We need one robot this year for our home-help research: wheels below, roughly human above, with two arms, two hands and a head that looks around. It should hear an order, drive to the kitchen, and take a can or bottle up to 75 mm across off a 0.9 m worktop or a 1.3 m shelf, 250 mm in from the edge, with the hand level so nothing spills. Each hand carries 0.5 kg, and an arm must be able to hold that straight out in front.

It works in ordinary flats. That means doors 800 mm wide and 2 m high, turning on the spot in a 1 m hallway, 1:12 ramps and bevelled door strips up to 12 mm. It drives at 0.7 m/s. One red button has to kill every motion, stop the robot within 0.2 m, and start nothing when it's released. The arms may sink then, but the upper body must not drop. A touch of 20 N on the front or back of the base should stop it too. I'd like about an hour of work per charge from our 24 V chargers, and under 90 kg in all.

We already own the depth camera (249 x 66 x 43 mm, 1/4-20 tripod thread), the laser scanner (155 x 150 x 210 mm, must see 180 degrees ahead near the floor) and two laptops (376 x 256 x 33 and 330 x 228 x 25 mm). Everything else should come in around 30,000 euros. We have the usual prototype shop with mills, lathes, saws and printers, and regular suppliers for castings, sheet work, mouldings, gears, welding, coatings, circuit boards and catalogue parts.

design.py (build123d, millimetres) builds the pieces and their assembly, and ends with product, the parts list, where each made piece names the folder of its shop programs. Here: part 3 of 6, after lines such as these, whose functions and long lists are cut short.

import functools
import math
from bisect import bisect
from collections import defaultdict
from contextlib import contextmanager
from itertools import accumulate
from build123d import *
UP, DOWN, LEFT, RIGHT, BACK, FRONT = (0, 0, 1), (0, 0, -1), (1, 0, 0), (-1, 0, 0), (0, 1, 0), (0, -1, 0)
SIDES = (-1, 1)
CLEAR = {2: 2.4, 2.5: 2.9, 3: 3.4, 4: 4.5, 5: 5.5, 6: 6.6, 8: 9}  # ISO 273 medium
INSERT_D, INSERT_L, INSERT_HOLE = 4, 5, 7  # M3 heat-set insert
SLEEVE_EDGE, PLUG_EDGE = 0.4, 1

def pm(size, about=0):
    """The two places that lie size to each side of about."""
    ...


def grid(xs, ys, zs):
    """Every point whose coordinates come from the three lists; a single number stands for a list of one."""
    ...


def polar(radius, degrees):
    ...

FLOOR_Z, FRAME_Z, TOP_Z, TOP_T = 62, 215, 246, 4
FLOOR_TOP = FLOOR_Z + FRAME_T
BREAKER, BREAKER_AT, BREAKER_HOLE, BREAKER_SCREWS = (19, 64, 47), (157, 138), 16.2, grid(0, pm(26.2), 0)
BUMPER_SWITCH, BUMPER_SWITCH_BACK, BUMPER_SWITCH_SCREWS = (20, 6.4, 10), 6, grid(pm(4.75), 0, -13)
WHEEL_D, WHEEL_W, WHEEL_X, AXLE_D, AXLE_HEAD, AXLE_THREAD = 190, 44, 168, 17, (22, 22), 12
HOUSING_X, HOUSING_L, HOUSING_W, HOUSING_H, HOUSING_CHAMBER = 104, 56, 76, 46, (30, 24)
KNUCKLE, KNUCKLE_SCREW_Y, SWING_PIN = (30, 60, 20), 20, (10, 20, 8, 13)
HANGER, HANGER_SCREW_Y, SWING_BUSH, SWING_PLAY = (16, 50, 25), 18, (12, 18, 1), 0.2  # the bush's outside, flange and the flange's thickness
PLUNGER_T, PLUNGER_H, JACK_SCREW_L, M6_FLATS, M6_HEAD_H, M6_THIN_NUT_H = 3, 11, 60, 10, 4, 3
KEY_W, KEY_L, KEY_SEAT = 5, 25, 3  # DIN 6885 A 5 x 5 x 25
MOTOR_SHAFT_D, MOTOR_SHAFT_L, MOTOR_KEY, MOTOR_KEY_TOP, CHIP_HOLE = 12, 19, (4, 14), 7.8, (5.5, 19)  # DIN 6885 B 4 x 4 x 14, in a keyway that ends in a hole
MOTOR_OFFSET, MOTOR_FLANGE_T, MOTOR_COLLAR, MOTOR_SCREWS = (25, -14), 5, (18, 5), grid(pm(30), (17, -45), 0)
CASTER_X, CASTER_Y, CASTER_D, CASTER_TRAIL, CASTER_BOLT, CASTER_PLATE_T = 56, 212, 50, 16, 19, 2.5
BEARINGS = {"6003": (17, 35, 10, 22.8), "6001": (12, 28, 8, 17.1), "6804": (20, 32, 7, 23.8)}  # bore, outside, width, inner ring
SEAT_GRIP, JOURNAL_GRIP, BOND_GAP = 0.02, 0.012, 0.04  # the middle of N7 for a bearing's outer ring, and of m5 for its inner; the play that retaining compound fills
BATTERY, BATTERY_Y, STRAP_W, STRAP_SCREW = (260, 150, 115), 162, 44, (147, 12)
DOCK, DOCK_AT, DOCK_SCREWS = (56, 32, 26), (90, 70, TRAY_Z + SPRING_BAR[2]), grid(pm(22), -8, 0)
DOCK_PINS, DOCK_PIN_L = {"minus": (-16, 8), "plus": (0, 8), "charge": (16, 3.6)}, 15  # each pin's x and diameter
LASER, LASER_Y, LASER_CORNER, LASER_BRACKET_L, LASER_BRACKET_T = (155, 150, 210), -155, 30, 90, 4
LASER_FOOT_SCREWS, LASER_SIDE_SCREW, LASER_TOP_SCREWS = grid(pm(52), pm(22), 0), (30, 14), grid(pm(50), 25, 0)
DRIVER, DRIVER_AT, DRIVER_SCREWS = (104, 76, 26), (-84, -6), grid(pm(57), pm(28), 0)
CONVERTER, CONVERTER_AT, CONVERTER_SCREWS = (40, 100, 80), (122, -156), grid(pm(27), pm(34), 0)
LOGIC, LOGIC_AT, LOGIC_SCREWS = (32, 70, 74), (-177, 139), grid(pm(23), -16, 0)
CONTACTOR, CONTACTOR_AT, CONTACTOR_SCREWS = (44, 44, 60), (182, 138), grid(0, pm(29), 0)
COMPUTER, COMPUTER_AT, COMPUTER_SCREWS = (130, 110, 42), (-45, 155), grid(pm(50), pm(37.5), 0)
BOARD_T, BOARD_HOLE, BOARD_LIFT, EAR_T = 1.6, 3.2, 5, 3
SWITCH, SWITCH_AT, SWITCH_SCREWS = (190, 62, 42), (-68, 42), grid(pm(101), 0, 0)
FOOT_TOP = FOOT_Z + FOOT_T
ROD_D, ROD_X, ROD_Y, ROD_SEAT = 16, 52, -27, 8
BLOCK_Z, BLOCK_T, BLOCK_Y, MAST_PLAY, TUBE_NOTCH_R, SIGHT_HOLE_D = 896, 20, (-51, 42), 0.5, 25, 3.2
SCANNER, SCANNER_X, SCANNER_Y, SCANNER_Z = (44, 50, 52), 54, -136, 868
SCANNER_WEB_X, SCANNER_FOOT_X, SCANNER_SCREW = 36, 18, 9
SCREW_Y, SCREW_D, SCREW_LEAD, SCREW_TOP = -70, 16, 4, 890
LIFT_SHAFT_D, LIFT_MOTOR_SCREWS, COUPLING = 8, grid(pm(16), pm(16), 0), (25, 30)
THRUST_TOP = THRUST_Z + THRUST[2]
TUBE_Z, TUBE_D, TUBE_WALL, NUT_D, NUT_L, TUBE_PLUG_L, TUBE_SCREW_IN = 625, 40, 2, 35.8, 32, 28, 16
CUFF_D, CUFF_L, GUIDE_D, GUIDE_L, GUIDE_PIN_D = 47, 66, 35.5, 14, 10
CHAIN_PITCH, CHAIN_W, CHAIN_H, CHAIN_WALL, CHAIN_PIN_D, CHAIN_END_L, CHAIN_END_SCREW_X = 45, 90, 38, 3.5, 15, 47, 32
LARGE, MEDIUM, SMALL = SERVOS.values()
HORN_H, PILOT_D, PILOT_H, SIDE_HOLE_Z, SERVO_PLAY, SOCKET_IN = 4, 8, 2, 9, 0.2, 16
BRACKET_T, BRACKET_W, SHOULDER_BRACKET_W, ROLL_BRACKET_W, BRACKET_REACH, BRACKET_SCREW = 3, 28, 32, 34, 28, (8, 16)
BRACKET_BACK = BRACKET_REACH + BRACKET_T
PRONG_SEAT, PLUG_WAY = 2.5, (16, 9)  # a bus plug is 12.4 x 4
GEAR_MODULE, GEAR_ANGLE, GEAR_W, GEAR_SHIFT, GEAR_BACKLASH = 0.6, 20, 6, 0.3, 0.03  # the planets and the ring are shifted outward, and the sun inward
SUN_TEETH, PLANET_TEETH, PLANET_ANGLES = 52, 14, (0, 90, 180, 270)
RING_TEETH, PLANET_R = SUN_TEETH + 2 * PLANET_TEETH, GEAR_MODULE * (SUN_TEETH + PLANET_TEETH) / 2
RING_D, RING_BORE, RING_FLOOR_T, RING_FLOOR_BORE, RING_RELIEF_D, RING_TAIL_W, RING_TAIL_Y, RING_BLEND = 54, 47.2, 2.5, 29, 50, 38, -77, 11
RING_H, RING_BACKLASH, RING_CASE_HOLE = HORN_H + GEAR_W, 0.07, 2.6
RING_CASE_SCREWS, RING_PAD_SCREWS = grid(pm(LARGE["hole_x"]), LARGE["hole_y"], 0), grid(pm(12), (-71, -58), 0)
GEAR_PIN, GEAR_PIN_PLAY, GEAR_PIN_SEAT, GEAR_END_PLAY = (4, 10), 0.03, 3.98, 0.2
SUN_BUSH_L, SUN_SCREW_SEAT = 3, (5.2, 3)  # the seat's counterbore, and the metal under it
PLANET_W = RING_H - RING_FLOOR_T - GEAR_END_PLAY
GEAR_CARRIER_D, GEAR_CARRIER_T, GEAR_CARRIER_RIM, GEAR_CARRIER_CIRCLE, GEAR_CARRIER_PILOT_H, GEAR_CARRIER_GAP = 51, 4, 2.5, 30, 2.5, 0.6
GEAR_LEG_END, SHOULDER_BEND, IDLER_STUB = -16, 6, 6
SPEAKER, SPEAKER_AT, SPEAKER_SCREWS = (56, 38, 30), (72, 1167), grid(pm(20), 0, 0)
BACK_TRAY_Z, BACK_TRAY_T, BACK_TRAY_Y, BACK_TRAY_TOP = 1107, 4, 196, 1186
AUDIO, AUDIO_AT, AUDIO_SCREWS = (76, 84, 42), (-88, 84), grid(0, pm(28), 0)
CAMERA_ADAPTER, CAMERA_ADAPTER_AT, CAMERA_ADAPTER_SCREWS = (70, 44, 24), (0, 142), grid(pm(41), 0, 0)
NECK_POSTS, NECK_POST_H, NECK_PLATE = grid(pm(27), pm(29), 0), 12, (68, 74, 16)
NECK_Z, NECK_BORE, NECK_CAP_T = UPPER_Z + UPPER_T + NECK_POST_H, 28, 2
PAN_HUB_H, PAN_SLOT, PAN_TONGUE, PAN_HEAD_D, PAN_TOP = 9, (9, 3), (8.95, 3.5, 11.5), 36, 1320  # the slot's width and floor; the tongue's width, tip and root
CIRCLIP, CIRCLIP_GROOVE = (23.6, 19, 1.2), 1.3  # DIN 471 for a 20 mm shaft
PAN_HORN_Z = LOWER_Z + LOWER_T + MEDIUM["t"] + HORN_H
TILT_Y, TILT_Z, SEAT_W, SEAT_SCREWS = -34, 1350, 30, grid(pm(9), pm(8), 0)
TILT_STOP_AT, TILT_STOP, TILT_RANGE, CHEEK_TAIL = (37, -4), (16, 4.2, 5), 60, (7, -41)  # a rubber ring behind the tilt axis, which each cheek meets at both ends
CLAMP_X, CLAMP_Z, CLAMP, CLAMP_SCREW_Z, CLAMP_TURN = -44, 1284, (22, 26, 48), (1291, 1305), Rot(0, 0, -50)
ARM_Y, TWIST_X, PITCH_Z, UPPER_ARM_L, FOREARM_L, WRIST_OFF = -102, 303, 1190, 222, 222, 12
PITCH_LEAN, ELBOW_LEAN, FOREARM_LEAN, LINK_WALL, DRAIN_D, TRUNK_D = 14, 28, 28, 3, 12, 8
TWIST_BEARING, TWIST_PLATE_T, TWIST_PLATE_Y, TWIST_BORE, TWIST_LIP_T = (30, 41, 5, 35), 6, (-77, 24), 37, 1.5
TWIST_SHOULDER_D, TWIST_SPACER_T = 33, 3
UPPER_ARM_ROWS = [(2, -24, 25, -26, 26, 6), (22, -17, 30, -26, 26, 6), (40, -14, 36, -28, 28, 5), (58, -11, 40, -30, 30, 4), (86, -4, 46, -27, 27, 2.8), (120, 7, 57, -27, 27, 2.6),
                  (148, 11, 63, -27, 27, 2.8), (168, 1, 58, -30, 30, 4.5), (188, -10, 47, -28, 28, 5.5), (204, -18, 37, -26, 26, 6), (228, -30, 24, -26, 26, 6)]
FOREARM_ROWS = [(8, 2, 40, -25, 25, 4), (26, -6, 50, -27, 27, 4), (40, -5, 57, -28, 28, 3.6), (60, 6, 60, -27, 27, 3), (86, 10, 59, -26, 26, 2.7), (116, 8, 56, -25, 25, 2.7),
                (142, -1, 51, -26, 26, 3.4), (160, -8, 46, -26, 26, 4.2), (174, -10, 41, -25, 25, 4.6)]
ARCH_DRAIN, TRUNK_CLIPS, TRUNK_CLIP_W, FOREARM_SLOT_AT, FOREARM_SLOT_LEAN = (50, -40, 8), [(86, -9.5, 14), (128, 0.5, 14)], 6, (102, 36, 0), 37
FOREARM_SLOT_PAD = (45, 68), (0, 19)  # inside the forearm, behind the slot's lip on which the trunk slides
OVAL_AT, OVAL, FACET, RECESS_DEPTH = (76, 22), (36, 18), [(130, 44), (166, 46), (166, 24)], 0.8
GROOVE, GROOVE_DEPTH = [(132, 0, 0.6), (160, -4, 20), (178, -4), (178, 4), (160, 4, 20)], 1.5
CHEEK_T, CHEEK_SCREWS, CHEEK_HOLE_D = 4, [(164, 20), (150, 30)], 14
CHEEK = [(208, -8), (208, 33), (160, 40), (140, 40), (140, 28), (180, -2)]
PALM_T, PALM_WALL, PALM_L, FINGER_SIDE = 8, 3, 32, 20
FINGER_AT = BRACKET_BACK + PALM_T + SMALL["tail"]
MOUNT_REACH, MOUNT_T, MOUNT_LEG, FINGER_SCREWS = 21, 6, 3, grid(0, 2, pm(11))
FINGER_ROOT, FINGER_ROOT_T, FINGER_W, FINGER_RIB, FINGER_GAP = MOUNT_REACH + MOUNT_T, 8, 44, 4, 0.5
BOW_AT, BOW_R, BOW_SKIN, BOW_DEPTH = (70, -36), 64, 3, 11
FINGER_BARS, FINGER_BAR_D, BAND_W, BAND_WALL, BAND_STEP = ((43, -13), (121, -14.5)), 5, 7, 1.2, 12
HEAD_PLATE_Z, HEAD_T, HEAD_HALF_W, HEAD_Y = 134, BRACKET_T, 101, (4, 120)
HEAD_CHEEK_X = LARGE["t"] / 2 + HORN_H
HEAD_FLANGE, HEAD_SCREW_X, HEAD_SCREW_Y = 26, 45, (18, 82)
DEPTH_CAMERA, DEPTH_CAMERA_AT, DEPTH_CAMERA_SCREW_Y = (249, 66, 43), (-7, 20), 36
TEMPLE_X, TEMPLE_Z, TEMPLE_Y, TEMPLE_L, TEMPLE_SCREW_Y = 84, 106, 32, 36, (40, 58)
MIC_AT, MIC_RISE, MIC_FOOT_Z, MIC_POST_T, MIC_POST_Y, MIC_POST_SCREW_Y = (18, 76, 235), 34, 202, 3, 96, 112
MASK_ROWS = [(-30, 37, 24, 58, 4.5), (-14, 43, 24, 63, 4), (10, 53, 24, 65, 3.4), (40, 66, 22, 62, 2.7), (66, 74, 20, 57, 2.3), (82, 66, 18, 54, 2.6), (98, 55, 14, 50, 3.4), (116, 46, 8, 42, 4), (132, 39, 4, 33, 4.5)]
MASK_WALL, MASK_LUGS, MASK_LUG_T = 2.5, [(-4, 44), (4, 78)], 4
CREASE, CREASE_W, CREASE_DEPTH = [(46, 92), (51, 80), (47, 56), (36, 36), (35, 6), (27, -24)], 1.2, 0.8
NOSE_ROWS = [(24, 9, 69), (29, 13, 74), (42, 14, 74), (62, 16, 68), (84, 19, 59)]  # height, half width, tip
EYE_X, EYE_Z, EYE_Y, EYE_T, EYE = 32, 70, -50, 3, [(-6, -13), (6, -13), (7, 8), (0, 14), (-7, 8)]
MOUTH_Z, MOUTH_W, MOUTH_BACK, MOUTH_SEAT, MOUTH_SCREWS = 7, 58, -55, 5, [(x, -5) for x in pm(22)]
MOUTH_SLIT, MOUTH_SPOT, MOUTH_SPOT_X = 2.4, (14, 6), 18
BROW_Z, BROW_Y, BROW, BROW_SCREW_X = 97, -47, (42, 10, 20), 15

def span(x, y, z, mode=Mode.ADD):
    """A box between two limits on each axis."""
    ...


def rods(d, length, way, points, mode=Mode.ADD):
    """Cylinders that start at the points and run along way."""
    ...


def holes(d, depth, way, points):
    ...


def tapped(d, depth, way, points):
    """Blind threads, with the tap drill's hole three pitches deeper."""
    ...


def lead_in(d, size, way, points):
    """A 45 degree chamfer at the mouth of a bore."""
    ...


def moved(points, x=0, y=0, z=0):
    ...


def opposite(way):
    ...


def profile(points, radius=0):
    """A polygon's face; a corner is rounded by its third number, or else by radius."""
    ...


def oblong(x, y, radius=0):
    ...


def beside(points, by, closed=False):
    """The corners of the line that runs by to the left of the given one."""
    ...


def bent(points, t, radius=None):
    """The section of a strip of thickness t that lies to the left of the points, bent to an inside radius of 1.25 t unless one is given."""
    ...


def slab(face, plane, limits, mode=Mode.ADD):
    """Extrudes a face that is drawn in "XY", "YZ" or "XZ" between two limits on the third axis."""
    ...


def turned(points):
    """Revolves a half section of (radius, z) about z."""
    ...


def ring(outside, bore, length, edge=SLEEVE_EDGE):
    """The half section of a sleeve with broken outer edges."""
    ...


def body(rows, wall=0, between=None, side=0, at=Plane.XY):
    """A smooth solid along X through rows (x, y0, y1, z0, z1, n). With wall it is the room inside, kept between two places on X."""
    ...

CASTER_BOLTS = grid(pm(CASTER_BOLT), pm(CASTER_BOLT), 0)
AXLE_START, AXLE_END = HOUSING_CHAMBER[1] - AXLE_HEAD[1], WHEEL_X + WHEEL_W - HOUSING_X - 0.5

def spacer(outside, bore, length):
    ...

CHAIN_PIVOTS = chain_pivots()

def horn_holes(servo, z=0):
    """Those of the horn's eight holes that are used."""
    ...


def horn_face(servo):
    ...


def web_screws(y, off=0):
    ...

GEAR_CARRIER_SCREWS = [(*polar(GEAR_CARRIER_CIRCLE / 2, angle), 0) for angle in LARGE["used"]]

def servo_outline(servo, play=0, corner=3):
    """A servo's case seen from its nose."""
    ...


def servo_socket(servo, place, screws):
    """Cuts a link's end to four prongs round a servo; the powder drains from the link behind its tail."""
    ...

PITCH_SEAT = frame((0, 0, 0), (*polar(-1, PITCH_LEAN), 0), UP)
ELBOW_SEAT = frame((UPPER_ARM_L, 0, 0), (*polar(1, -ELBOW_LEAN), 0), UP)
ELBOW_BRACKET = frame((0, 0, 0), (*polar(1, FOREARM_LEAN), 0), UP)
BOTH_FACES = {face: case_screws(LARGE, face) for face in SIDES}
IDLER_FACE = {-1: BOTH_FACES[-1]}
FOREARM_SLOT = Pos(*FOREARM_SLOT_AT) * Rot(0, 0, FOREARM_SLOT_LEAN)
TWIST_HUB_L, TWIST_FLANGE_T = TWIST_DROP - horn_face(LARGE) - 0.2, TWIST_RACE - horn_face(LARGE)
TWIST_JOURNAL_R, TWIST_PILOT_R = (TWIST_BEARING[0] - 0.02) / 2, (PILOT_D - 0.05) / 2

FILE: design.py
TWIST_HUB_SECTION = [(0, 0), (TWIST_SHOULDER_D / 2, 0), (TWIST_SHOULDER_D / 2, TWIST_FLANGE_T), (TWIST_JOURNAL_R, TWIST_FLANGE_T), (TWIST_JOURNAL_R, TWIST_HUB_L - 0.5), (TWIST_JOURNAL_R - 0.5, TWIST_HUB_L),
                     (TWIST_PILOT_R, TWIST_HUB_L), (TWIST_PILOT_R, TWIST_HUB_L + 2), (TWIST_PILOT_R - 0.4, TWIST_HUB_L + 2.4), (0, TWIST_HUB_L + 2.4)]


def make_twist_hub():
    """The bearing's journal, between the twist horn and the shoulder bracket. It ends 0.2 short of the bracket, so that their screws clamp the inner ring"""
    with BuildPart() as hub:
        turned(TWIST_HUB_SECTION)
        holes(PILOT_D + 0.1, PILOT_H + 0.5, UP, [(0, 0, 0)])
        holes(CLEAR[2.5], TWIST_HUB_L, UP, horn_holes(LARGE))
    return hub.part


def make_twist_spacer():
    outside, bore = (TWIST_SHOULDER_D + 1) / 2, (TWIST_BEARING[0] + 0.1) / 2
    with BuildPart() as washer:
        turned([(bore, 0), (outside, 0), (outside, TWIST_SPACER_T - SLEEVE_EDGE), (outside - SLEEVE_EDGE, TWIST_SPACER_T), (bore, TWIST_SPACER_T)])
    return washer.part


def tooth_flanks(teeth, shift, radii, thinner):
    """The two involute flanks of each tooth, as points from the first radius to the second and back. The first tooth points along x."""
    angle = math.radians(GEAR_ANGLE)
    base = GEAR_MODULE * teeth / 2 * math.cos(angle)
    half = (math.pi / 2 + 2 * shift * math.tan(angle) - thinner / GEAR_MODULE) / teeth + math.tan(angle) - angle
    flank = []
    for k in range(5):
        r = radii[0] + (radii[1] - radii[0]) * k / 4
        roll = math.acos(min(base / r, 1))
        flank.append((r, math.degrees(half - math.tan(roll) + roll)))
    return [[polar(r, 360 * k / teeth + s * aside_) for r, aside_ in flank[::-s]] for k in range(teeth) for s in SIDES]


def toothed(flanks):
    """The face that the flanks bound, with arcs for their tips and roots."""
    edges = []
    for flank, after in zip(flanks, flanks[1:] + flanks[:1]):
        start, end = Vector(flank[-1]), Vector(after[0])
        edges += [Edge.make_spline([Vector(p) for p in flank]), Edge.make_three_point_arc(start, (start + end).normalized() * start.length, end)]
    return Face(Wire(edges))


def gear_radii(teeth, shift):
    """Root and tip."""
    return GEAR_MODULE * (teeth / 2 + shift - 1.25), GEAR_MODULE * (teeth / 2 + shift + 1)


def spur(teeth, shift):
    return toothed(tooth_flanks(teeth, shift, gear_radii(teeth, shift), GEAR_BACKLASH))


RING_GAPS = tooth_flanks(RING_TEETH, GEAR_SHIFT, (RING_BORE / 2, GEAR_MODULE * (RING_TEETH / 2 + GEAR_SHIFT + 1.25)), -RING_BACKLASH)


def make_pitch_ring():
    """The gear's housing, with a relief under its inner teeth. Its tail lies on the pitch servo, whose screws centre it in close holes, and on the upper arm"""
    with BuildPart() as housing:
        rods(RING_D, RING_H, UP, [(0, 0, 0)])
        slab(oblong(pm(RING_TAIL_W / 2), (RING_TAIL_Y, 0), 4), "XY", (0, HORN_H))
        fillet(housing.edges().filter_by(Axis.Z).filter_by_position(Axis.Y, -RING_D / 2, -1), RING_BLEND)
        holes(RING_FLOOR_BORE, RING_FLOOR_T, UP, [(0, 0, 0)])
        holes(RING_RELIEF_D, HORN_H - RING_FLOOR_T, UP, [(0, 0, RING_FLOOR_T)])
        slab(toothed(RING_GAPS), "XY", (HORN_H, RING_H), Mode.SUBTRACT)
        holes(RING_CASE_HOLE, HORN_H, UP, RING_CASE_SCREWS)
        holes(CLEAR[3], HORN_H, UP, RING_PAD_SCREWS)
    return housing.part


def make_pitch_sun():
    """Lies on the horn. Its 8 H7 bore finds the horn's pilot, and holds the bush for the carrier's middle pin"""
    with BuildPart() as sun:
        slab(spur(SUN_TEETH, -GEAR_SHIFT), "XY", (0, GEAR_W))
        holes(PILOT_D, GEAR_W, UP, [(0, 0, 0)])
        holes(CLEAR[2.5], GEAR_W, UP, horn_holes(LARGE))
        holes(SUN_SCREW_SEAT[0], GEAR_W, UP, horn_holes(LARGE, SUN_SCREW_SEAT[1]))
    return sun.part


def make_pitch_planet():
    """Runs on its pin between the ring's floor and the carrier"""
    with BuildPart() as planet:
        slab(spur(PLANET_TEETH, GEAR_SHIFT), "XY", (0, PLANET_W))
        holes(GEAR_PIN[0] + GEAR_PIN_PLAY, PLANET_W, UP, [(0, 0, 0)])
    return planet.part


PLANET_PINS = [(*polar(PLANET_R, angle), 0) for angle in PLANET_ANGLES]
GEAR_CARRIER_SECTION = [(0, 0), (GEAR_CARRIER_D / 2, 0), (GEAR_CARRIER_D / 2, GEAR_CARRIER_RIM), (BRACKET_REACH - SHOULDER_BEND, GEAR_CARRIER_T), (0, GEAR_CARRIER_T)]


def make_pitch_carrier():
    """The planets' pins and the middle one are pressed into its reamed holes. It shuts the ring; its bevel clears the bracket's bend"""
    with BuildPart() as carrier:
        turned(GEAR_CARRIER_SECTION)
        holes(GEAR_PIN_SEAT, GEAR_CARRIER_T, UP, [(0, 0, 0), *PLANET_PINS])
        holes(3, GEAR_CARRIER_T, UP, GEAR_CARRIER_SCREWS)
    return carrier.part


def make_upper_arm():
    """A hollow bone, bowed backward, with a servo in each end, two shallow panels in each flank, and two clips for the trunk on its front."""
    face = LARGE["t"] / 2
    with BuildPart() as room:
        add(body(UPPER_ARM_ROWS, LINK_WALL, (LARGE["tail"] + 8, UPPER_ARM_L - LARGE["tail"] - 8)))
        with Locations(PITCH_SEAT):
            span(pm(40), (RING_TAIL_Y - 1 - LINK_WALL, 0), (face - INSERT_HOLE - 2, 2 * face), Mode.SUBTRACT)
    with BuildPart() as panels:
        with BuildSketch():
            with Locations(OVAL_AT):
                Ellipse(OVAL[0] / 2, OVAL[1] / 2)
            add(profile(FACET, 2))
        extrude(amount=40, both=True)
        add(body(UPPER_ARM_ROWS, RECESS_DEPTH), mode=Mode.SUBTRACT)
    lean = Vector(TRUNK_CLIPS[1]) - Vector(TRUNK_CLIPS[0])
    with BuildPart() as arm:
        add(body(UPPER_ARM_ROWS))
        add(panels.part, mode=Mode.SUBTRACT)
        for at in TRUNK_CLIPS:
            clip = Plane(at, x_dir=lean, z_dir=UP).location
            extrude(clip * Plane.YZ.location * oblong((-TRUNK_D / 2, 12), pm(TRUNK_D / 2 + 2), 2), amount=TRUNK_CLIP_W / 2, both=True)
            with Locations(clip):
                holes(TRUNK_D + 0.2, TRUNK_CLIP_W, LEFT, [(-TRUNK_CLIP_W / 2, 0, 0)])
                span(pm(TRUNK_CLIP_W / 2), (-TRUNK_D, 0), pm(TRUNK_D / 2 - 0.7), Mode.SUBTRACT)
        add(room.part, mode=Mode.SUBTRACT)
        with Locations(PITCH_SEAT):  # the pad for the pitch ring's tail
            span(pm(40), (RING_TAIL_Y - 1, 40), (face, 2 * face), Mode.SUBTRACT)
            holes(INSERT_D, INSERT_HOLE, DOWN, moved(RING_PAD_SCREWS, z=face))
        servo_socket(LARGE, PITCH_SEAT, IDLER_FACE)
        servo_socket(LARGE, ELBOW_SEAT, BOTH_FACES)
    return arm.part


def make_forearm():
    """A hollow bone from the elbow bracket to the wrist cheeks, which lie in its flanks. A shallow groove runs down its front to the wrist."""
    flank = MEDIUM["w"] / 2
    with BuildPart() as groove:
        slab(profile(GROOVE), "XZ", pm(20))
        add(body(FOREARM_ROWS, GROOVE_DEPTH), mode=Mode.SUBTRACT)
    with BuildPart() as room:
        add(body(FOREARM_ROWS, LINK_WALL, (50, 136)))
        span(*FOREARM_SLOT_PAD, pm(PLUG_WAY[0] / 2 + LINK_WALL), Mode.SUBTRACT)
    with BuildPart() as arm:
        add(body(FOREARM_ROWS))
        add(groove.part, mode=Mode.SUBTRACT)
        add(room.part, mode=Mode.SUBTRACT)
        with Locations(ELBOW_BRACKET):
            span(pm(80), (-60, BRACKET_BACK), pm(60), Mode.SUBTRACT)
            holes(INSERT_D, INSERT_HOLE, BACK, web_screws(BRACKET_BACK))
        for s in SIDES:
            slab(profile(beside(CHEEK, -0.4, closed=True), 3), "XY", (s * flank, s * 2 * flank), Mode.SUBTRACT)
            holes(INSERT_D, INSERT_HOLE, (0, 0, -s), moved(CHEEK_SCREWS, z=s * flank))
        holes(DRAIN_D, 46, RIGHT, [(FOREARM_ROWS[-1][0], WRIST_OFF + 6, 0)])  # drains the powder
        way = oblong(pm(PLUG_WAY[1] / 2), pm(PLUG_WAY[0] / 2), 4)  # slanting from front to back, for the trunk's plugs and splice
        extrude(FOREARM_SLOT * Plane.YZ.location * way, amount=80, both=True, mode=Mode.SUBTRACT)
    return arm.part


CHEEK_CASE_SCREWS = [(FOREARM_L + y, WRIST_OFF + z) for y, z in zip(MEDIUM["hole_y"], pm(SIDE_HOLE_Z))]


def make_wrist_cheek():
    """Two of them hold the wrist servo on the forearm's end."""
    with BuildPart() as cheek:
        slab(profile(CHEEK, 3), "XY", (0, CHEEK_T))
        holes(CLEAR[3], CHEEK_T, UP, moved(CHEEK_SCREWS))
        holes(CLEAR[2.5], CHEEK_T, UP, moved(CHEEK_CASE_SCREWS))
        holes(CHEEK_HOLE_D, CHEEK_T, UP, [(FOREARM_L - MEDIUM["tail"] + SOCKET_IN, WRIST_OFF, 0)])  # over the servo's socket
    return cheek.part


PALM_INSERTS = [(0, z * 7 / 8, x) for x, _, z in web_screws(0)]
PALM_SCREWS = [(FINGER_AT - BRACKET_BACK + SMALL["hole_y"][1], 0, s * FINGER_SIDE + x) for s in SIDES for x in pm(SMALL["hole_x"])]


def make_palm():
    """A channel that holds the two finger servos side by side."""
    inner, half = SMALL["t"] / 2 + SERVO_PLAY / 2, FINGER_SIDE + SMALL["w"] / 2
    with BuildPart() as palm:
        slab(oblong(pm(inner + PALM_WALL), pm(half), 2), "YZ", (0, PALM_T + 14))
        span((PALM_T, PALM_L), pm(inner), pm(half), Mode.SUBTRACT)
        holes(INSERT_D, INSERT_HOLE - 0.5, LEFT, PALM_INSERTS)
        holes(CLEAR[2.5], 4 * inner, BACK, moved(PALM_SCREWS, y=-2 * inner))
    return palm.part


def make_finger_mount():
    """A clevis on a small servo's horn and idler. X runs to the fingertip and Y outward."""
    inner, r = horn_face(SMALL), SMALL["horn"] / 2 + 1
    with BuildPart() as mount:
        slab(profile([(1 - r, -r, 8), (FINGER_ROOT, -r), (FINGER_ROOT, r + 2), (MOUNT_REACH, r + 2), (4, r), (1 - r, r, 8)]), "XY", pm(inner + MOUNT_LEG))
        span((-r, MOUNT_REACH), pm(2 * r), pm(inner), Mode.SUBTRACT)
        slab(oblong((-2 * r, PILOT_D / 2 + 0.15), pm(PILOT_D / 2 + 0.15), PILOT_D / 2 + 0.15), "XY", pm(inner + PILOT_H + 0.2), Mode.SUBTRACT)
        holes(CLEAR[2], 4 * inner, UP, horn_holes(SMALL, -2 * inner)[:3])
        holes(CLEAR[3], FINGER_ROOT, LEFT, FINGER_SCREWS)
        holes(6.4, MOUNT_REACH + 2, LEFT, FINGER_SCREWS)
    return mount.part


def bow(outer, inner, x=FINGER_ROOT):
    """The part of a ring about the finger's bow that lies beyond x and on its own side of the hand."""
    with BuildSketch(mode=Mode.PRIVATE) as arc:
        with Locations(BOW_AT):
            Circle(outer)
            Circle(inner, mode=Mode.SUBTRACT)
        with Locations((x, FINGER_GAP - FINGER_SIDE)):
            Rectangle(2 * outer, 2 * outer, align=Align.MIN, mode=Mode.INTERSECT)
    return arc.sketch


def make_finger():
    """A bow with two ribs and a windowed back; rubber bands are strung between its two bars."""
    w, inner = FINGER_W / 2, FINGER_W / 2 - FINGER_RIB
    with BuildPart() as finger:
        slab(bow(BOW_R, BOW_R - BOW_SKIN), "XY", pm(w))
        for x, length in ((54, 34), (88, 22)):
            with BuildSketch(Plane.XZ):
                with Locations((x, 0)):
                    Ellipse(length / 2, inner - 6)
            extrude(amount=BOW_R, both=True, mode=Mode.SUBTRACT)
        for s in SIDES:
            slab(bow(BOW_R - BOW_SKIN / 2, BOW_R - BOW_DEPTH), "XY", (s * inner, s * w))
            slab(profile([(FINGER_ROOT, -12), (40, -18, 4), (49, -18, 4), (46, 16), (FINGER_ROOT, 8)]), "XY", (s * inner, s * w))
        slab(profile([(FINGER_ROOT, -10), (FINGER_ROOT + FINGER_ROOT_T, -10), (FINGER_ROOT + FINGER_ROOT_T, 15), (FINGER_ROOT, 9)]), "XY", pm(w))
        rods(FINGER_BAR_D, 2 * inner, UP, moved(FINGER_BARS, z=-inner))
        holes(INSERT_D, INSERT_HOLE - 0.5, LEFT, moved(FINGER_SCREWS, x=FINGER_ROOT))
    return finger.part


def make_finger_tip():
    """A shoe that wraps the end of the bow."""
    w = FINGER_W / 2
    with BuildPart() as tip:
        slab(bow(BOW_R + 2.4, BOW_R - BOW_DEPTH, 110), "XY", pm(w + 2.2))
        slab(bow(BOW_R, BOW_R - 2 * BOW_DEPTH), "XY", pm(w + 0.2), Mode.SUBTRACT)
    return tip.part


# ---- Neck and head ----

def make_neck_plate():
    """Two 6804 bearings sit on a shoulder in one 32 N7 bore, so that the pan servo gives torque only. Its screws are tightened last, with the shaft's tongue in the hub"""
    w, d, h = NECK_PLATE
    with BuildPart() as plate:
        slab(oblong(pm(w / 2), pm(d / 2), 5), "XY", (0, h))
        holes(NECK_BORE, h, UP, [(0, 0, 0)])
        holes(BEARINGS["6804"][1] - SEAT_GRIP, 2 * BEARINGS["6804"][2], DOWN, [(0, 0, h)])
        lead_in(BEARINGS["6804"][1] - SEAT_GRIP, 0.5, DOWN, [(0, 0, h)])
        holes(CLEAR[4], h, UP, NECK_POSTS)
    return plate.part


def make_neck_cap():
    """Holds the bearings' outer rings down"""
    with BuildPart() as cap:
        slab(oblong(pm(NECK_PLATE[0] / 2), pm(NECK_PLATE[1] / 2), 5), "XY", (0, NECK_CAP_T))
        holes(NECK_BORE, NECK_CAP_T, UP, [(0, 0, 0)])
        holes(CLEAR[4], NECK_CAP_T, UP, NECK_POSTS)
    return cap.part


def make_neck_post():
    return spacer(10, CLEAR[4], NECK_POST_H)


def make_pan_hub():
    """Its slot drives the shaft's tongue, and leaves it free along the slot and upward"""
    with BuildPart() as hub:
        turned(ring(MEDIUM["horn"], PILOT_D + 0.1, PAN_HUB_H))
        holes(CLEAR[2.5], PAN_HUB_H, UP, horn_holes(MEDIUM))
        span(pm(MEDIUM["horn"]), pm(PAN_SLOT[0] / 2), (PAN_SLOT[1], PAN_HUB_H), Mode.SUBTRACT)
    return hub.part


PAN_SEAT = NECK_Z + NECK_PLATE[2] - PAN_HORN_Z
PAN_JOURNAL = PAN_SEAT - 2 * BEARINGS["6804"][2]
PAN_JOURNAL_R = (BEARINGS["6804"][0] + JOURNAL_GRIP) / 2
PAN_H = PAN_TOP - PAN_HORN_Z
PAN_SECTION = [(0, PAN_TONGUE[1]), (9.5, PAN_TONGUE[1]), (PAN_JOURNAL_R, PAN_TONGUE[1] + 0.5), (PAN_JOURNAL_R, PAN_SEAT), (11.75, PAN_SEAT), (11.75, PAN_SEAT + 3),
               (PAN_HEAD_D / 2 - 0.5, PAN_SEAT + 3), (PAN_HEAD_D / 2, PAN_SEAT + 3.5), (PAN_HEAD_D / 2, PAN_H), (0, PAN_H)]


def make_pan_shaft():
    """The neck; z = 0 is the pan horn's face."""
    with BuildPart() as shaft:
        turned(PAN_SECTION)
        revolve(Plane.XZ * oblong((CIRCLIP[1] / 2, PAN_HEAD_D / 2), (PAN_JOURNAL - CIRCLIP_GROOVE, PAN_JOURNAL)), Axis.Z, mode=Mode.SUBTRACT)
        for s in SIDES:
            span(pm(PAN_HEAD_D), (s * PAN_TONGUE[0] / 2, s * PAN_HEAD_D), (0, PAN_TONGUE[2]), Mode.SUBTRACT)
        tapped(3, 8, DOWN, moved(SEAT_SCREWS, z=PAN_H))
        with Locations(CLAMP_TURN):
            tapped(3, 9, LEFT, grid(-PAN_HEAD_D / 2, 0, [z - PAN_HORN_Z for z in CLAMP_SCREW_Z]))
    return shaft.part


CLAMP_SEAT = -PAN_HEAD_D / 2 - 5


def make_cable_clamp():
    """The yellow guide behind the neck, through which the head's leads slide."""
    w, d, h = CLAMP
    screws = grid(CLAMP_X - w, 0, [z - CLAMP_Z for z in CLAMP_SCREW_Z])
    with BuildPart() as clamp:
        slab(profile([(3 - d / 2, 0), (d / 2 - 3, 0), (d / 2, h - 12), (d / 2 - 3, h), (3 - d / 2, h), (-d / 2, h - 12)], 4), "YZ", pm(w / 2, CLAMP_X))
        span((CLAMP_X, 2 - PAN_HEAD_D / 2), pm(7), (0, 27))
        holes(PAN_HEAD_D, h, UP, [(0, 0, 0)])
        slab(oblong(pm(w / 2 - 3, CLAMP_X), pm(d / 2 - 5.5), 4), "XY", (0, h), Mode.SUBTRACT)
        holes(CLEAR[3], -CLAMP_X + w, LEFT, screws)
        holes(6.4, CLAMP_SEAT - CLAMP_X + w, LEFT, screws)
    return clamp.part


TILT_CASE_SCREWS = [(0, TILT_Y - y, TILT_Z - PAN_TOP + x) for x, y in zip(pm(LARGE["hole_x"]), LARGE["hole_y"])]
TILT_STUD = (0, TILT_Y + TILT_STOP_AT[0], TILT_Z - PAN_TOP + TILT_STOP_AT[1])


def make_tilt_seat():
    """Holds the tilt servo level, nose forward, above the neck"""
    w, top = LARGE["t"] / 2 + 2, TILT_Z - PAN_TOP + LARGE["w"] / 2
    with BuildPart() as seat:
        slab(bent([(-w, top), (-w, 0), (w, 0), (w, top)], 2), "XZ", pm(SEAT_W / 2))
        holes(CLEAR[3], 2, UP, SEAT_SCREWS)
        holes(CLEAR[2.5], 2 * w, LEFT, moved(TILT_CASE_SCREWS, x=-w))
        holes(4, 2 * w, LEFT, moved([TILT_STUD], x=-w))  # plain, for the stops' self-clinching studs
    return seat.part


def make_left_head_cheek():
    """An open truss from the tilt horn to the head plate; its inner face is x = 0. Its back edge meets the stop when the head looks up, and its tail when it looks down."""
    top, r, (half, low) = HEAD_PLATE_Z, BRACKET_W / 2, CHEEK_TAIL
    ends = (HEAD_SCREW_Y[0] - 10, HEAD_SCREW_Y[1] + 10)
    with BuildPart() as cheek:
        slab(bent([(HEAD_FLANGE, top), (0, top), (0, low)], HEAD_T), "XZ", (-2 * r, ends[1]))
        slab(profile([(-r, -r, 10), (-half, low, 4), (half, low, 4), (half, -r - 6, 6), (r, -r + 2, 10), (r, 40, 20), (ends[1], top - 20, 6), (ends[1], top + 1), (ends[0], top + 1), (ends[0], top - 18, 6), (-3, 98, 6), (-r, 50, 20)]), "YZ", (-1, HEAD_FLANGE + 1), Mode.INTERSECT)
        slab(profile([(9, 50), (70, top - 20), (18, top - 20)], 4), "YZ", (0, HEAD_T), Mode.SUBTRACT)
        holes(PILOT_D + 0.2, HEAD_T, LEFT, [(0, 0, 0)])
        holes(CLEAR[2.5], HEAD_T, LEFT, [(0, y, z) for y, z, _ in horn_holes(LARGE)])
        holes(3, HEAD_T, LEFT, [(0, y, z) for y, z in MASK_LUGS])
        holes(3, HEAD_T, DOWN, grid(HEAD_SCREW_X - HEAD_CHEEK_X, HEAD_SCREW_Y, top))
    return cheek.part


def make_right_head_cheek():
    left = make_left_head_cheek()
    with BuildPart() as cheek:
        add(left)
        mirror(about=Plane.YZ, mode=Mode.REPLACE)
    return cheek.part


HEAD_SCREWS = grid(pm(HEAD_SCREW_X), HEAD_SCREW_Y, 0)
MIC_POST_SCREWS = grid(pm(9, MIC_AT[0]), MIC_POST_SCREW_Y, 0)


def make_head_plate():
    """Carries the depth camera on top, and a temple camera on each ear."""
    w, low = HEAD_HALF_W + HEAD_T, TEMPLE_Z - HEAD_PLATE_Z - 16
    with BuildPart() as plate:
        slab(bent([(w, low), (w, HEAD_T), (-w, HEAD_T), (-w, low)], HEAD_T), "XZ", (TEMPLE_Y - 2, TEMPLE_Y + TEMPLE_L))
        slab(oblong(pm(HEAD_SCREW_X + 11), HEAD_Y, 6), "XY", (0, HEAD_T))
        holes(3, HEAD_T, UP, MIC_POST_SCREWS)
        holes(CLEAR[3], HEAD_T, UP, HEAD_SCREWS)
        lead_in(CLEAR[3], 1.75, DOWN, moved(HEAD_SCREWS, z=HEAD_T))
        holes(6.6, HEAD_T, UP, [(0, DEPTH_CAMERA_SCREW_Y, 0)])  # 1/4-20 tripod screw
        holes(CLEAR[3], 2 * w, LEFT, grid(-w, TEMPLE_SCREW_Y, TEMPLE_Z - HEAD_PLATE_Z))
    return plate.part


def make_microphone_post():
    """Rises behind the depth camera"""
    t, top = MIC_POST_T, MIC_FOOT_Z - HEAD_PLATE_Z - HEAD_T
    with BuildPart() as post:
        slab(bent([(MIC_AT[1] - 10, top - t), (MIC_POST_Y, top - t), (MIC_POST_Y, 0), (HEAD_Y[1], 0)], t), "YZ", pm(16))
        holes(CLEAR[3], t, UP, moved(MIC_POST_SCREWS, x=-MIC_AT[0]))
        holes(CLEAR[4], t, DOWN, [(0, MIC_AT[1], top)])
    return post.part


MASK_PLANE = Plane((0, 0, 0), x_dir=UP, z_dir=FRONT)


def eye_outline(play=0):
    return profile(beside(EYE, -play, closed=True), 2)


def make_mask():
    """A shell, open at the back, with cheekbones, creases, a nose, and seats for eyes, brow camera and mouth."""
    face = [(z, -w, w, 2 * rim - front, front, n) for z, w, rim, front, n in MASK_ROWS]
    nose = [(z, -w, w, 2 * 48 - tip, tip, 3.5) for z, w, tip in NOSE_ROWS]
    lug = (HEAD_CHEEK_X + HEAD_T, HEAD_CHEEK_X + HEAD_T + MASK_LUG_T)
    with BuildPart() as creases:
        for s in SIDES:
            line = [(s * x, z) for x, z in CREASE]
            slab(profile(beside(line, CREASE_W / 2) + beside(line, -CREASE_W / 2)[::-1]), "XZ", (-80, -30))
        add(body(face, CREASE_DEPTH, side=1, at=MASK_PLANE), mode=Mode.SUBTRACT)
    with BuildPart() as mask:
        add(body(face, side=1, at=MASK_PLANE))
        add(creases.part, mode=Mode.SUBTRACT)
        add(body(nose, side=1, at=MASK_PLANE))
        add(body(face, MASK_WALL, (face[0][0] + MASK_WALL, face[-1][0] - MASK_WALL), side=1, at=MASK_PLANE), mode=Mode.SUBTRACT)
        for s in SIDES:
            for (y, z), root in zip(MASK_LUGS, (-57.5, -48.5)):
                slab(profile([(root, z - 6), (y + 6, z - 6, 5), (y + 6, z + 6, 5), (root, z + 6)]), "YZ", (s * lug[0], s * lug[1]))
            slab(Pos(s * EYE_X, EYE_Z) * eye_outline(2.5), "XZ", (EYE_Y - 1.5, EYE_Y + 2.5))
            slab(Pos(s * EYE_X, EYE_Z) * eye_outline(0.2), "XZ", (-80, EYE_Y), Mode.SUBTRACT)
        holes(CLEAR[3], 2 * lug[1], LEFT, [(-lug[1], y, z) for y, z in MASK_LUGS])
        slab(oblong(pm(BROW[0] / 2 + 2.5), pm(BROW[2] / 2 + 2.5, BROW_Z)), "XZ", (BROW_Y, BROW_Y + 3))
        slab(oblong(pm(BROW[0] / 2 + 0.3), pm(BROW[2] / 2 + 0.3, BROW_Z)), "XZ", (-80, BROW_Y), Mode.SUBTRACT)
        for s in SIDES:
            slab(oblong(sorted((s * (BROW[0] / 2 + 4), s * 47)), pm(1.2, BROW_Z)), "XZ", (-80, -20), Mode.SUBTRACT)
        holes(CLEAR[2.5], 3, BACK, grid(pm(BROW_SCREW_X), BROW_Y, BROW_Z))
        holes(8, 3, BACK, [(0, BROW_Y, BROW_Z)])
        for x, (w, h) in ((0, (MOUTH_W, MOUTH_SLIT)), (-MOUTH_SPOT_X, MOUTH_SPOT), (MOUTH_SPOT_X, MOUTH_SPOT)):
            slab(oblong(pm(w / 2, x), pm(h / 2, MOUTH_Z), h / 2), "XZ", (-80, -40), Mode.SUBTRACT)
        rods(8, MOUTH_SEAT + 1.5, FRONT, [(x, MOUTH_BACK, z) for x, z in MOUTH_SCREWS])
        holes(CLEAR[2.5], 20, FRONT, [(x, MOUTH_BACK, z) for x, z in MOUTH_SCREWS])
        holes(5.4, 20, FRONT, [(x, MOUTH_BACK - MOUTH_SEAT, z) for x, z in MOUTH_SCREWS])
    return mask.part


def make_eye():
    with BuildPart() as eye:
        slab(eye_outline(), "XY", (0, EYE_T))
    return eye.part


def make_mouth_plate():
    """The dark plate behind the mouth's slit; drawn in the head's x and z."""
    with BuildPart() as plate:
        slab(oblong(pm(MOUTH_W / 2), (MOUTH_SCREWS[0][1] - 5, MOUTH_Z + 14), 3), "XY", (0, 3))
        holes(2.5, 3, UP, moved(MOUTH_SCREWS))
    return plate.part


# ---- Standard parts ----

HEADS = {  # diameter, height and key of each head
    "ISO4762": {2: (3.8, 2, 1.5), 3: (5.5, 3, 2.5), 4: (7, 4, 3), 5: (8.5, 5, 4), 6: (10, 6, 5), 8: (13, 8, 6)},
    "ISO7380": {2.5: (4.7, 1.4, 1.5), 3: (5.7, 1.65, 2), 4: (7.6, 2.2, 2.5), 5: (9.5, 2.75, 3), 6: (10.5, 3.3, 4)},
    "ISO10642": {3: (6.72, 0, 2), 4: (8.96, 0, 2.5), 5: (11.2, 0, 3)},
    "ISO4026": {6: (6, 0, 3)},
}
CAP, BUTTON, SUNK, SET = HEADS
SCREW_NAMES = {CAP: "Cap screw", BUTTON: "Button screw", SUNK: "Countersunk screw", SET: "Set screw"}


def make_screw(kind, d, length):
    across_, high, key = HEADS[kind][d]
    r, tip = across_ / 2, d / 10
    head = {CAP: [(d / 2, 0), (r, 0), (r, high - tip), (r - tip, high)], BUTTON: [(d / 2, 0), (r, 0), (r, high / 4), (0.62 * r, high)], SUNK: [(d / 2, d / 2 - r), (r, 0)], SET: [(r, 0)]}[kind]
    with BuildPart() as screw:
        turned([(0, -length), (d / 2 - tip, -length), (d / 2, tip - length), *head, (0, high)])
        with BuildSketch(Plane.XY.offset(high)):
            RegularPolygon(key / 2, 6, major_radius=False)
        extrude(amount=-0.4 * d, mode=Mode.SUBTRACT)
    return screw.part

def make_shoulder_screw(pin, head):
    """The origin is under the head. pin is the shoulder and the thread, each across and long; head is across, high and its key."""
    (d, length, size, thread_l), (across_, high, key) = pin, head
    with BuildPart() as screw:
        rods(size, length + thread_l, DOWN, [(0, 0, 0)])
        rods(d - 0.03, length, DOWN, [(0, 0, 0)])
        turned([(0, 0), (across_ / 2, 0), (across_ / 2, high, high / 4), (0, high)])
        with BuildSketch(Plane.XY.offset(high)):
            RegularPolygon(key / 2, 6, major_radius=False)
        extrude(amount=-0.7 * high, mode=Mode.SUBTRACT)
    return screw.part


def make_thumb_screw():
    with BuildPart() as screw:
        rods(5, 12, DOWN, [(0, 0, 0)])
        turned([(0, 0), (5, 0), (5, 7.5), (10, 7.5, 0.5), (10, 11.5, 0.5), (0, 11.5)])
    return screw.part


def make_jack_screw():
    """A hexagon screw, threaded to its head."""
    with BuildPart() as screw:
        turned([(0, -JACK_SCREW_L), (2.4, -JACK_SCREW_L), (3, 0.6 - JACK_SCREW_L), (3, 0), (0, 0)])
        with BuildSketch():
            RegularPolygon(M6_FLATS / 2, 6, major_radius=False)
        extrude(amount=M6_HEAD_H)
    return screw.part


def make_stud():
    with BuildPart() as stud:
        turned([(0, 0), (2, 0), (2, 9.5), (1.55, 10), (0, 10)])
    return stud.part


def make_gear_pin():
    (d, length), edge = GEAR_PIN, GEAR_PIN[0] / 10
    with BuildPart() as pin:
        turned([(0, 0), (d / 2 - edge, 0), (d / 2, edge), (d / 2, length - edge), (d / 2 - edge, length), (0, length)])
    return pin.part


def make_swing_bush():
    """z = 0 is under the flange"""
    outside, flange, t = SWING_BUSH
    with BuildPart() as bush:
        rods(outside, HANGER[0], DOWN, [(0, 0, 0)])
        rods(flange, t, UP, [(0, 0, 0)])
        holes(SWING_PIN[0] + 0.04, HANGER[0] + t, DOWN, [(0, 0, t)])
    return bush.part


def make_circlip():
    """Its lugs aren't drawn"""
    with BuildPart() as clip:
        rods(CIRCLIP[0], CIRCLIP[2], DOWN, [(0, 0, 0)])
        holes(CIRCLIP[1], CIRCLIP[2], DOWN, [(0, 0, 0)])
        span(pm(1.5), (0, CIRCLIP[0]), (-CIRCLIP[2], 0), Mode.SUBTRACT)
    return clip.part


def make_ring(outside, bore, length, start=0):
    """An insert, standoff, washer, spacer, buffer, bushing or bearing ring."""
    with BuildPart() as part:
        rods(outside, length, UP, [(0, 0, start)])
        holes(bore, length, UP, [(0, 0, start)])
    return part.part


def make_bearing_ring(number, outer):
    bore, outside, width, inner = BEARINGS[number]
    return make_ring(outside, inner + 0.6, width) if outer else make_ring(inner, bore, width)


def make_nut(flats, bore, height):
    with BuildPart() as nut:
        with BuildSketch():
            RegularPolygon(flats / 2, 6, major_radius=False)
            Circle(bore / 2, mode=Mode.SUBTRACT)
        extrude(amount=height)
    return nut.part


def make_key():
    with BuildPart() as key:
        slab(oblong(pm(KEY_W / 2), pm(KEY_L / 2), KEY_W / 2), "XZ", (0, KEY_W))
    return key.part


# ---- Bought units ----

def servo_taps(servo):
    faces = [(2.5, 5, (0, 0, -f), grid(pm(servo["hole_x"]), servo["hole_y"], f * servo["t"] / 2)) for f in SIDES]
    sides = [(2.5, 5, (-f, 0, 0), grid(f * servo["w"] / 2, servo["hole_y"], pm(SIDE_HOLE_Z))) for f in SIDES]
    return faces + (sides if servo is not SMALL else [])


def horn_taps(servo, faces):
    return [(servo["thread"], HORN_H - 0.2, (0, 0, -f), horn_holes(servo, f * horn_face(servo))) for f in faces]


TAPS = {  # the threads of the bought units: size, depth, way, mouths
    "Large servo": servo_taps(LARGE),
    "Medium servo": servo_taps(MEDIUM),
    "Small servo": servo_taps(SMALL),
    "Large single horn": horn_taps(LARGE, [1]),
    "Medium single horn": horn_taps(MEDIUM, [1]),
    "Pitch horn": horn_taps(LARGE, [1]),
    "Pitch idler": horn_taps(LARGE, [-1]),
    "Large horn": horn_taps(LARGE, SIDES),
    "Medium horn": horn_taps(MEDIUM, SIDES),
    "Small horn": horn_taps(SMALL, SIDES),
    "Laser scanner": [(6, 11, (-s, 0, 0), grid(s * LASER[0] / 2, pm(LASER_SIDE_SCREW[0]), LASER_SIDE_SCREW[1])) for s in SIDES] + [(5, 10, DOWN, moved(LASER_TOP_SCREWS, z=LASER[2]))],
    "Master switch": [(3, 5, DOWN, BREAKER_SCREWS)],
    "Base computer": [(4, 9, UP, COMPUTER_SCREWS)],
    "Loudspeaker": [(3, 7, UP, SPEAKER_SCREWS)],
    "Lift motor": [(4, 10, DOWN, LIFT_MOTOR_SCREWS)],
    "Guide rod": [(6, 16, DOWN, [(0, 0, BLOCK_Z + ROD_SEAT - FOOT_TOP)])],
    "Lead screw": [(5, 12, DOWN, [(0, 0, SCREW_TOP + GUIDE_L + 0.2 - THRUST_TOP)])],
    "Lead nut": [(5, 8, (-s, 0, 0), [(s * NUT_D / 2, 0, TUBE_SCREW_IN)]) for s in SIDES],
    "Chain foot": [(4, 7, LEFT, grid(-CHAIN_END_L, 0, pm(CHAIN_END_SCREW_X)))],
    "Chain head": [(4, 7, RIGHT, grid(BACK_TRAY_Z - CHAIN_PIVOTS[-1][1], 0, pm(CHAIN_END_SCREW_X)))],
    "Audio interface": [(4, 9, DOWN, AUDIO_SCREWS)],
    "Waist scanner": [(3, 8, FRONT, grid(0, 0, pm(SCANNER_SCREW)))],
    "Depth camera": [(6.35, 9, UP, [(0, DEPTH_CAMERA_SCREW_Y, 0)])],
    "Temple camera": [(3, 8, (-s, 0, 0), grid(s * (HEAD_HALF_W - TEMPLE_X), TEMPLE_SCREW_Y, 0)) for s in SIDES],
    "Brow camera": [(2.5, 5, FRONT, grid(pm(BROW_SCREW_X), 0, 0))],
    "Microphone mount": [(4, 8, UP, [(0, 0, MIC_FOOT_Z - MIC_AT[2])])],
}


def tap(name):
    for d, depth, way, points in TAPS[name]:
        holes(d, depth, way, points)


def sockets(way, points, size=(10, 6)):
    """Keyed sockets, sunk into a unit's face at the points."""
    with Locations(*[Plane(p, z_dir=way).location for p in points]):
        Box(*size, 4, align=(Align.CENTER, Align.CENTER, Align.MIN), mode=Mode.SUBTRACT)


def make_servo(name, servo):
    """A bus servo's case, with its motor, gears, encoder and driver inside and a socket in each side. Its axis is z, and its nose points to +y."""
    w, nose, tail, t = servo["w"] / 2, servo["nose"], servo["tail"], servo["t"] / 2
    outline = [(-w, -tail), (w, -tail), (w, nose - 7), (w - 7, nose), (7 - w, nose), (-w, nose - 7)]
    with BuildPart() as case:
        slab(profile(outline), "XY", pm(t))
        for z in pm(t - 6):  # the seams of its two covers
            slab(profile(outline) - profile(beside(outline, 0.4, closed=True)), "XY", pm(0.25, z), Mode.SUBTRACT)
        slab(servo_outline(servo), "XZ", (-tail, nose), Mode.INTERSECT)
        holes(PILOT_D + 0.2, 2 * t, UP, [(0, 0, -t)])
        tap(name)
        cover_screws = grid(pm(w - 6), -servo["horn"] / 2, -t) + grid(pm(w - 11), 3.5 - tail, -t)
        holes(4.4, 2, UP, cover_screws)
        rods(3.6, 1.6, UP, moved(cover_screws, z=0.4))
        for f in SIDES:
            span((f * w, f * (w - 4)), pm(6.4, SOCKET_IN - tail), pm(2.4), Mode.SUBTRACT)
    return case.part


def make_horn(name, servo, idler):
    """A servo's output: shaft and horn, with or without the idler disc on its back."""
    t = servo["t"] / 2
    with BuildPart() as horn:
        rods(PILOT_D, 2 * t + 0.2 * (1 + idler), DOWN, [(0, 0, t + 0.2)])
        for f in SIDES if idler else [1]:
            rods(servo["horn"], HORN_H - 0.2, (0, 0, f), [(0, 0, f * (t + 0.2))])
            rods(PILOT_D - 0.05, PILOT_H, (0, 0, f), [(0, 0, f * horn_face(servo))])
        tap(name)
    return horn.part


def make_horn_half(name, f, shaft):
    """A large servo's horn or its idler, where the two turn apart, with so much of its shaft."""
    t = LARGE["t"] / 2
    with BuildPart() as half:
        rods(PILOT_D, shaft + 0.2, (0, 0, -f), [(0, 0, f * (t + 0.2))])
        rods(LARGE["horn"], HORN_H - 0.2, (0, 0, f), [(0, 0, f * (t + 0.2))])
        rods(PILOT_D - 0.05, PILOT_H, (0, 0, f), [(0, 0, f * horn_face(LARGE))])
        tap(name)
    return half.part


def make_wheel():
    r, w = WHEEL_D / 2, WHEEL_W
    with BuildPart() as wheel:
        turned([(AXLE_D / 2, 0), (20, 0), (24, 17), (60, 17), (64, 2), (r, 0, 14), (r, w, 14), (64, w - 2), (60, w - 17), (24, w - 17), (20, w), (AXLE_D / 2, w)])
        span(pm(KEY_W / 2), (0, AXLE_D / 2 + KEY_W - KEY_SEAT + 0.3), (0, w), Mode.SUBTRACT)
        holes(22, w, UP, [(*polar(42, 60 * k), 0) for k in range(6)])
    return wheel.part


def make_wheel_motor():
    """A flange and the gear case, and behind them, off the axle so that the two drives pass each other, the motor, its brake and the encoder's cap"""
    with BuildPart() as motor:
        slab(oblong(pm(36), (-51, 23), 4), "XY", (-MOTOR_FLANGE_T, 0))
        rods(HOUSING_CHAMBER[0] - 0.2, 1.5, UP, [(0, 0, 0)])
        with BuildSketch(Plane.XY.offset(-MOTOR_FLANGE_T)):
            SlotCenterPoint(Vector(MOTOR_OFFSET) / 2, MOTOR_OFFSET, 45)
        extrude(amount=MOTOR_FLANGE_T - 38)
        for d, (start, end) in ((40, (38, 109)), (45, (109, 145)), (38, (145, 163))):
            rods(d, end - start, DOWN, [(*MOTOR_OFFSET, -start)])
        holes(MOTOR_SHAFT_D + 0.2, 13.5, DOWN, [(0, 0, 1.5)])
        holes(MOTOR_COLLAR[0] + 0.2, MOTOR_COLLAR[1] + 0.2, UP, [(0, 0, -12.1)])
        holes(CLEAR[5], MOTOR_FLANGE_T, DOWN, MOTOR_SCREWS)
        sockets(FRONT, [WHEEL_MOTOR_PORT], (12, 12))
    return motor.part


def make_wheel_motor_shaft():
    width, length = MOTOR_KEY
    with BuildPart() as shaft:
        rods(MOTOR_SHAFT_D - 0.02, MOTOR_SHAFT_L + 12, UP, [(0, 0, -12)])
        rods(*MOTOR_COLLAR, UP, [(0, 0, -12)])
        span((0, MOTOR_KEY_TOP - 0.3), pm(width / 2 - 0.01), (AXLE_START + 1, AXLE_START + 1 + length))
    return shaft.part


def make_motor_shaft(d, flat, limits):
    with BuildPart() as shaft:
        rods(d - 0.02, limits[1] - limits[0], UP, [(0, 0, limits[0])])
        span(pm(d), (flat, d), (limits[1] - 12, limits[1]), Mode.SUBTRACT)
    return shaft.part


def make_caster_plate():
    with BuildPart() as plate:
        slab(oblong(pm(CASTER_BOLT + 8), pm(CASTER_BOLT + 8), 5), "XY", (FLOOR_Z - CASTER_PLATE_T, FLOOR_Z))
        turned([(0, CASTER_D + 2), (4, CASTER_D + 2), (4, CASTER_D + 5), (19, CASTER_D + 5), (19, FLOOR_Z - 1), (0, FLOOR_Z - 1)])
        holes(CLEAR[5], FLOOR_Z, UP, CASTER_BOLTS)
    return plate.part


def make_caster_fork():
    hub, crown = CASTER_D / 2, CASTER_D + 2
    with BuildPart() as fork:
        rods(38, 2.9, UP, [(0, 0, crown)])
        holes(8.1, 3, UP, [(0, 0, crown)])
        for s in SIDES:
            slab(profile([(-12, crown + 1), (CASTER_TRAIL - 6, hub - 8, 6), (CASTER_TRAIL + 10, hub - 8, 6), (13, crown + 1)]), "YZ", (s * 10.2, s * 13))
        rods(6, 24, LEFT, [(-12, CASTER_TRAIL, hub)])
    return fork.part


def make_caster_wheel():
    with BuildPart() as wheel:
        turned([(3.05, -10), (CASTER_D / 2, -10, 4), (CASTER_D / 2, 10, 4), (3.05, 10)])
    return wheel.part


BUMPER_TERMINALS = grid(pm(7.9), -BUMPER_SWITCH[1] / 2, -BUMPER_SWITCH_BACK - BUMPER_SWITCH[2])


def make_bumper_switch():
    """Hangs under a plate, which is y = 0; z = 0 is the back of the bumper's carrier"""
    length, t, depth = BUMPER_SWITCH
    with BuildPart() as switch:
        span(pm(length / 2), (-t, 0), (-BUMPER_SWITCH_BACK - depth, -BUMPER_SWITCH_BACK))
        holes(2.6, t, FRONT, BUMPER_SWITCH_SCREWS)
        holes(3.2, 2.5, UP, BUMPER_TERMINALS)
    return switch.part


def make_bumper_lever():
    """The switch's leaf, which lies on the carrier's back"""
    length, t, _ = BUMPER_SWITCH
    root = -BUMPER_SWITCH_BACK
    with BuildPart() as lever:
        slab(bent([(-length / 2, root), (3 - length / 2, root), (length / 2 - 2, -0.3), (length / 2 + 1, -0.3)], 0.3), "XZ", pm(2, -t / 2))
    return lever.part


def make_unit(name, ears=(), bolt=4, fins=0, socket=(11, 7)):
    """A boxed unit that stands on z = 0, with its sockets, and ears or threads to fix it by"""
    (w, d, h), ports, _ = UNITS[name]
    with BuildPart() as unit:
        slab(oblong(pm(w / 2), pm(d / 2), 3), "XY", (0, h))
        chamfer(unit.edges().group_by(Axis.Z)[-1], 1.5)
        for x, y, _ in ears:
            slab(oblong(pm(7, x), pm(7, y)), "XY", (0, EAR_T))
        if ears:
            holes(CLEAR[bolt], EAR_T, UP, ears)
        if fins:
            with GridLocations(7, 0, fins, 1):
                span(pm(1.5), pm(d / 2 - 20), (h - 5, h), Mode.SUBTRACT)
        for use, (point, way) in ports.items():
            sockets(opposite(way), [point], ENABLE_SOCKET if use == "enable" else socket)
        if name in TAPS:
            tap(name)
    return unit.part


def on_top(size, **spots):
    """Named sockets in a unit's top, each as its place and the way it faces."""
    return {name: ((x, y, size[2]), UP) for name, (x, y) in spots.items()}


def in_front(size, **spots):
    return {name: ((x, -size[1] / 2, z), FRONT) for name, (x, z) in spots.items()}


USB_HUB, USB_SOCKET, USB_PITCH, USB_ROWS = (30, 40, 112), (5.2, 12.5), 12, ((17, 3), (69, 4))  # USB type A sockets lie across their row, where a plug is 8 thick; each row's start and count
USB_PORTS = [(0, -USB_HUB[1] / 2, start + k * USB_PITCH) for start, count in USB_ROWS for k in range(count)]
ENABLE_SOCKET, CHARGE_DEPTH, RESET_DEPTH = (6, 8), 22, 26
UNITS = {  # size, sockets, and the body that carries it
    "Battery dock": (DOCK, on_top(DOCK, **{name: (x, 7) for name, (x, _) in DOCK_PINS.items()}), "base"),
    "Contactor": (CONTACTOR, on_top(CONTACTOR, line=(-11, -12), load=(11, -12), coil=(11, 12)), "base"),
    "Motor driver": (DRIVER, on_top(DRIVER, front_bumpers=(-42, -30), low_limit=(-25, -30), high_limit=(-8, -30), lift=(9, -30), right_wheel=(26, -30),
                                    rear_bumpers=(-42, 30), data=(-22, 30), supply=(-2, 30), enable=(18, 30), left_wheel=(38, 30)), "base"),
    "Servo converter": (CONVERTER, on_top(CONVERTER, inlet=(0, 40), enable=(13, 40), outlet=(0, -40)), "base"),
    "Logic converter": (LOGIC, on_top(LOGIC, inlet=(7, -24), hub=(-7, -24), camera=(7, -8), computer=(7, 24), switch=(-7, -8), laptop=(-7, 8)), "base"),
    "Base computer": (COMPUTER, {**in_front(COMPUTER, sense=(-50, 28), sonar=(-32, 14), laser=(-14, 14), driver=(50, 28)),
                                 "supply": ((COMPUTER[0] / 2, 8, 28), LEFT), "network": ((COMPUTER[0] / 2, -15, 34), LEFT)}, "base"),
    "Network switch": (SWITCH, on_top(SWITCH, computer=(-80, 20), laptop=(-62, 20), spare=(-44, 20), supply=(-26, 20), torso=(62, 20)), "base"),
    "Camera adapter": (CAMERA_ADAPTER, {**in_front(CAMERA_ADAPTER, usb=(-26, 14), camera=(26, 14)), **on_top(CAMERA_ADAPTER, supply=(0, -8))}, "torso"),
    "USB hub": (USB_HUB, {**on_top(USB_HUB, supply=(0, -8), laptop=(0, 8)), **{k: (point, FRONT) for k, point in enumerate(USB_PORTS)}}, "torso"),
}
BREAKER_PORTS = {"line": ((-BREAKER[0] / 2, -16, -22), RIGHT), "load": ((0, 16, -BREAKER[2]), DOWN)}
AUDIO_PORTS = {name: (x, -AUDIO[1] / 2, -AUDIO[2] / 2) for name, x in (("usb", -26), ("microphone", -4), ("speaker", 18))}
BUS_ADAPTER_PORTS, BUS_ADAPTER_H, SPEAKER_PORT = {"usb": (-14, 8), "right": (-2, -10), "left": (14, -10)}, 8, (0, -SPEAKER[1] / 2, 15)
LASER_PORTS, LIFT_MOTOR_PORT, WHEEL_MOTOR_PORT = grid(pm(30), LASER[1] / 2, 40), (85, 23, -19), (MOTOR_OFFSET[0], MOTOR_OFFSET[1] + 20, -98)
LAPTOP_PORTS, LAPTOP_PORT_Z = (30, 52, 74), 9
SCANNER_PORT, DEPTH_CAMERA_PORT = (-SCANNER[0] / 2, -14, -8), (-70, DEPTH_CAMERA_AT[0] + DEPTH_CAMERA[1], DEPTH_CAMERA_AT[1] + 12)


def make_battery():
    """Three sprung contacts lie sunk in its front, where the dock's pins meet them, and a hand pulls it by the pocket in its back"""
    w, d, h = BATTERY
    with BuildPart() as battery:
        slab(oblong(pm(w / 2), pm(d / 2), 3), "XY", (0, h))
        chamfer(battery.edges().group_by(Axis.Z)[-1], 1.5)
        for x, pin in DOCK_PINS.values():
            mouth = [(DOCK_AT[0] + x, -d / 2, DOCK_AT[2] + DOCK[2] / 2 - FLOOR_TOP)]
            holes(pin + 0.02, DOCK_PIN_L + 3, BACK, mouth)
            lead_in(pin + 0.02, 2, BACK, mouth)
        slab(profile([(d / 2, 60), (d / 2, 85), (d / 2 - 4, 85), (d / 2 - 4, 100), (d / 2 - 20, 100), (d / 2 - 20, 60)]), "YZ", pm(45), Mode.SUBTRACT)
    return battery.part


def make_battery_dock():
    """The battery slides onto its pins, which float to find it, and all the battery's wires end here"""
    housing = make_unit("Battery dock", socket=(13, 13))
    with BuildPart() as dock:
        add(housing)
        holes(CLEAR[4], DOCK[2], UP, DOCK_SCREWS)
        for x, pin in DOCK_PINS.values():
            rods(pin, DOCK_PIN_L, BACK, [(x, DOCK[1] / 2, DOCK[2] / 2)])
        chamfer(dock.edges().group_by(Axis.Y)[-1], 1)
    return dock.part


def make_audio_interface():
    w, d, h = AUDIO
    with BuildPart() as box:
        slab(oblong(pm(w / 2), pm(d / 2), 3), "XY", (-h, 0))
        sockets(BACK, AUDIO_PORTS.values(), (12, 12))
        tap("Audio interface")
    return box.part
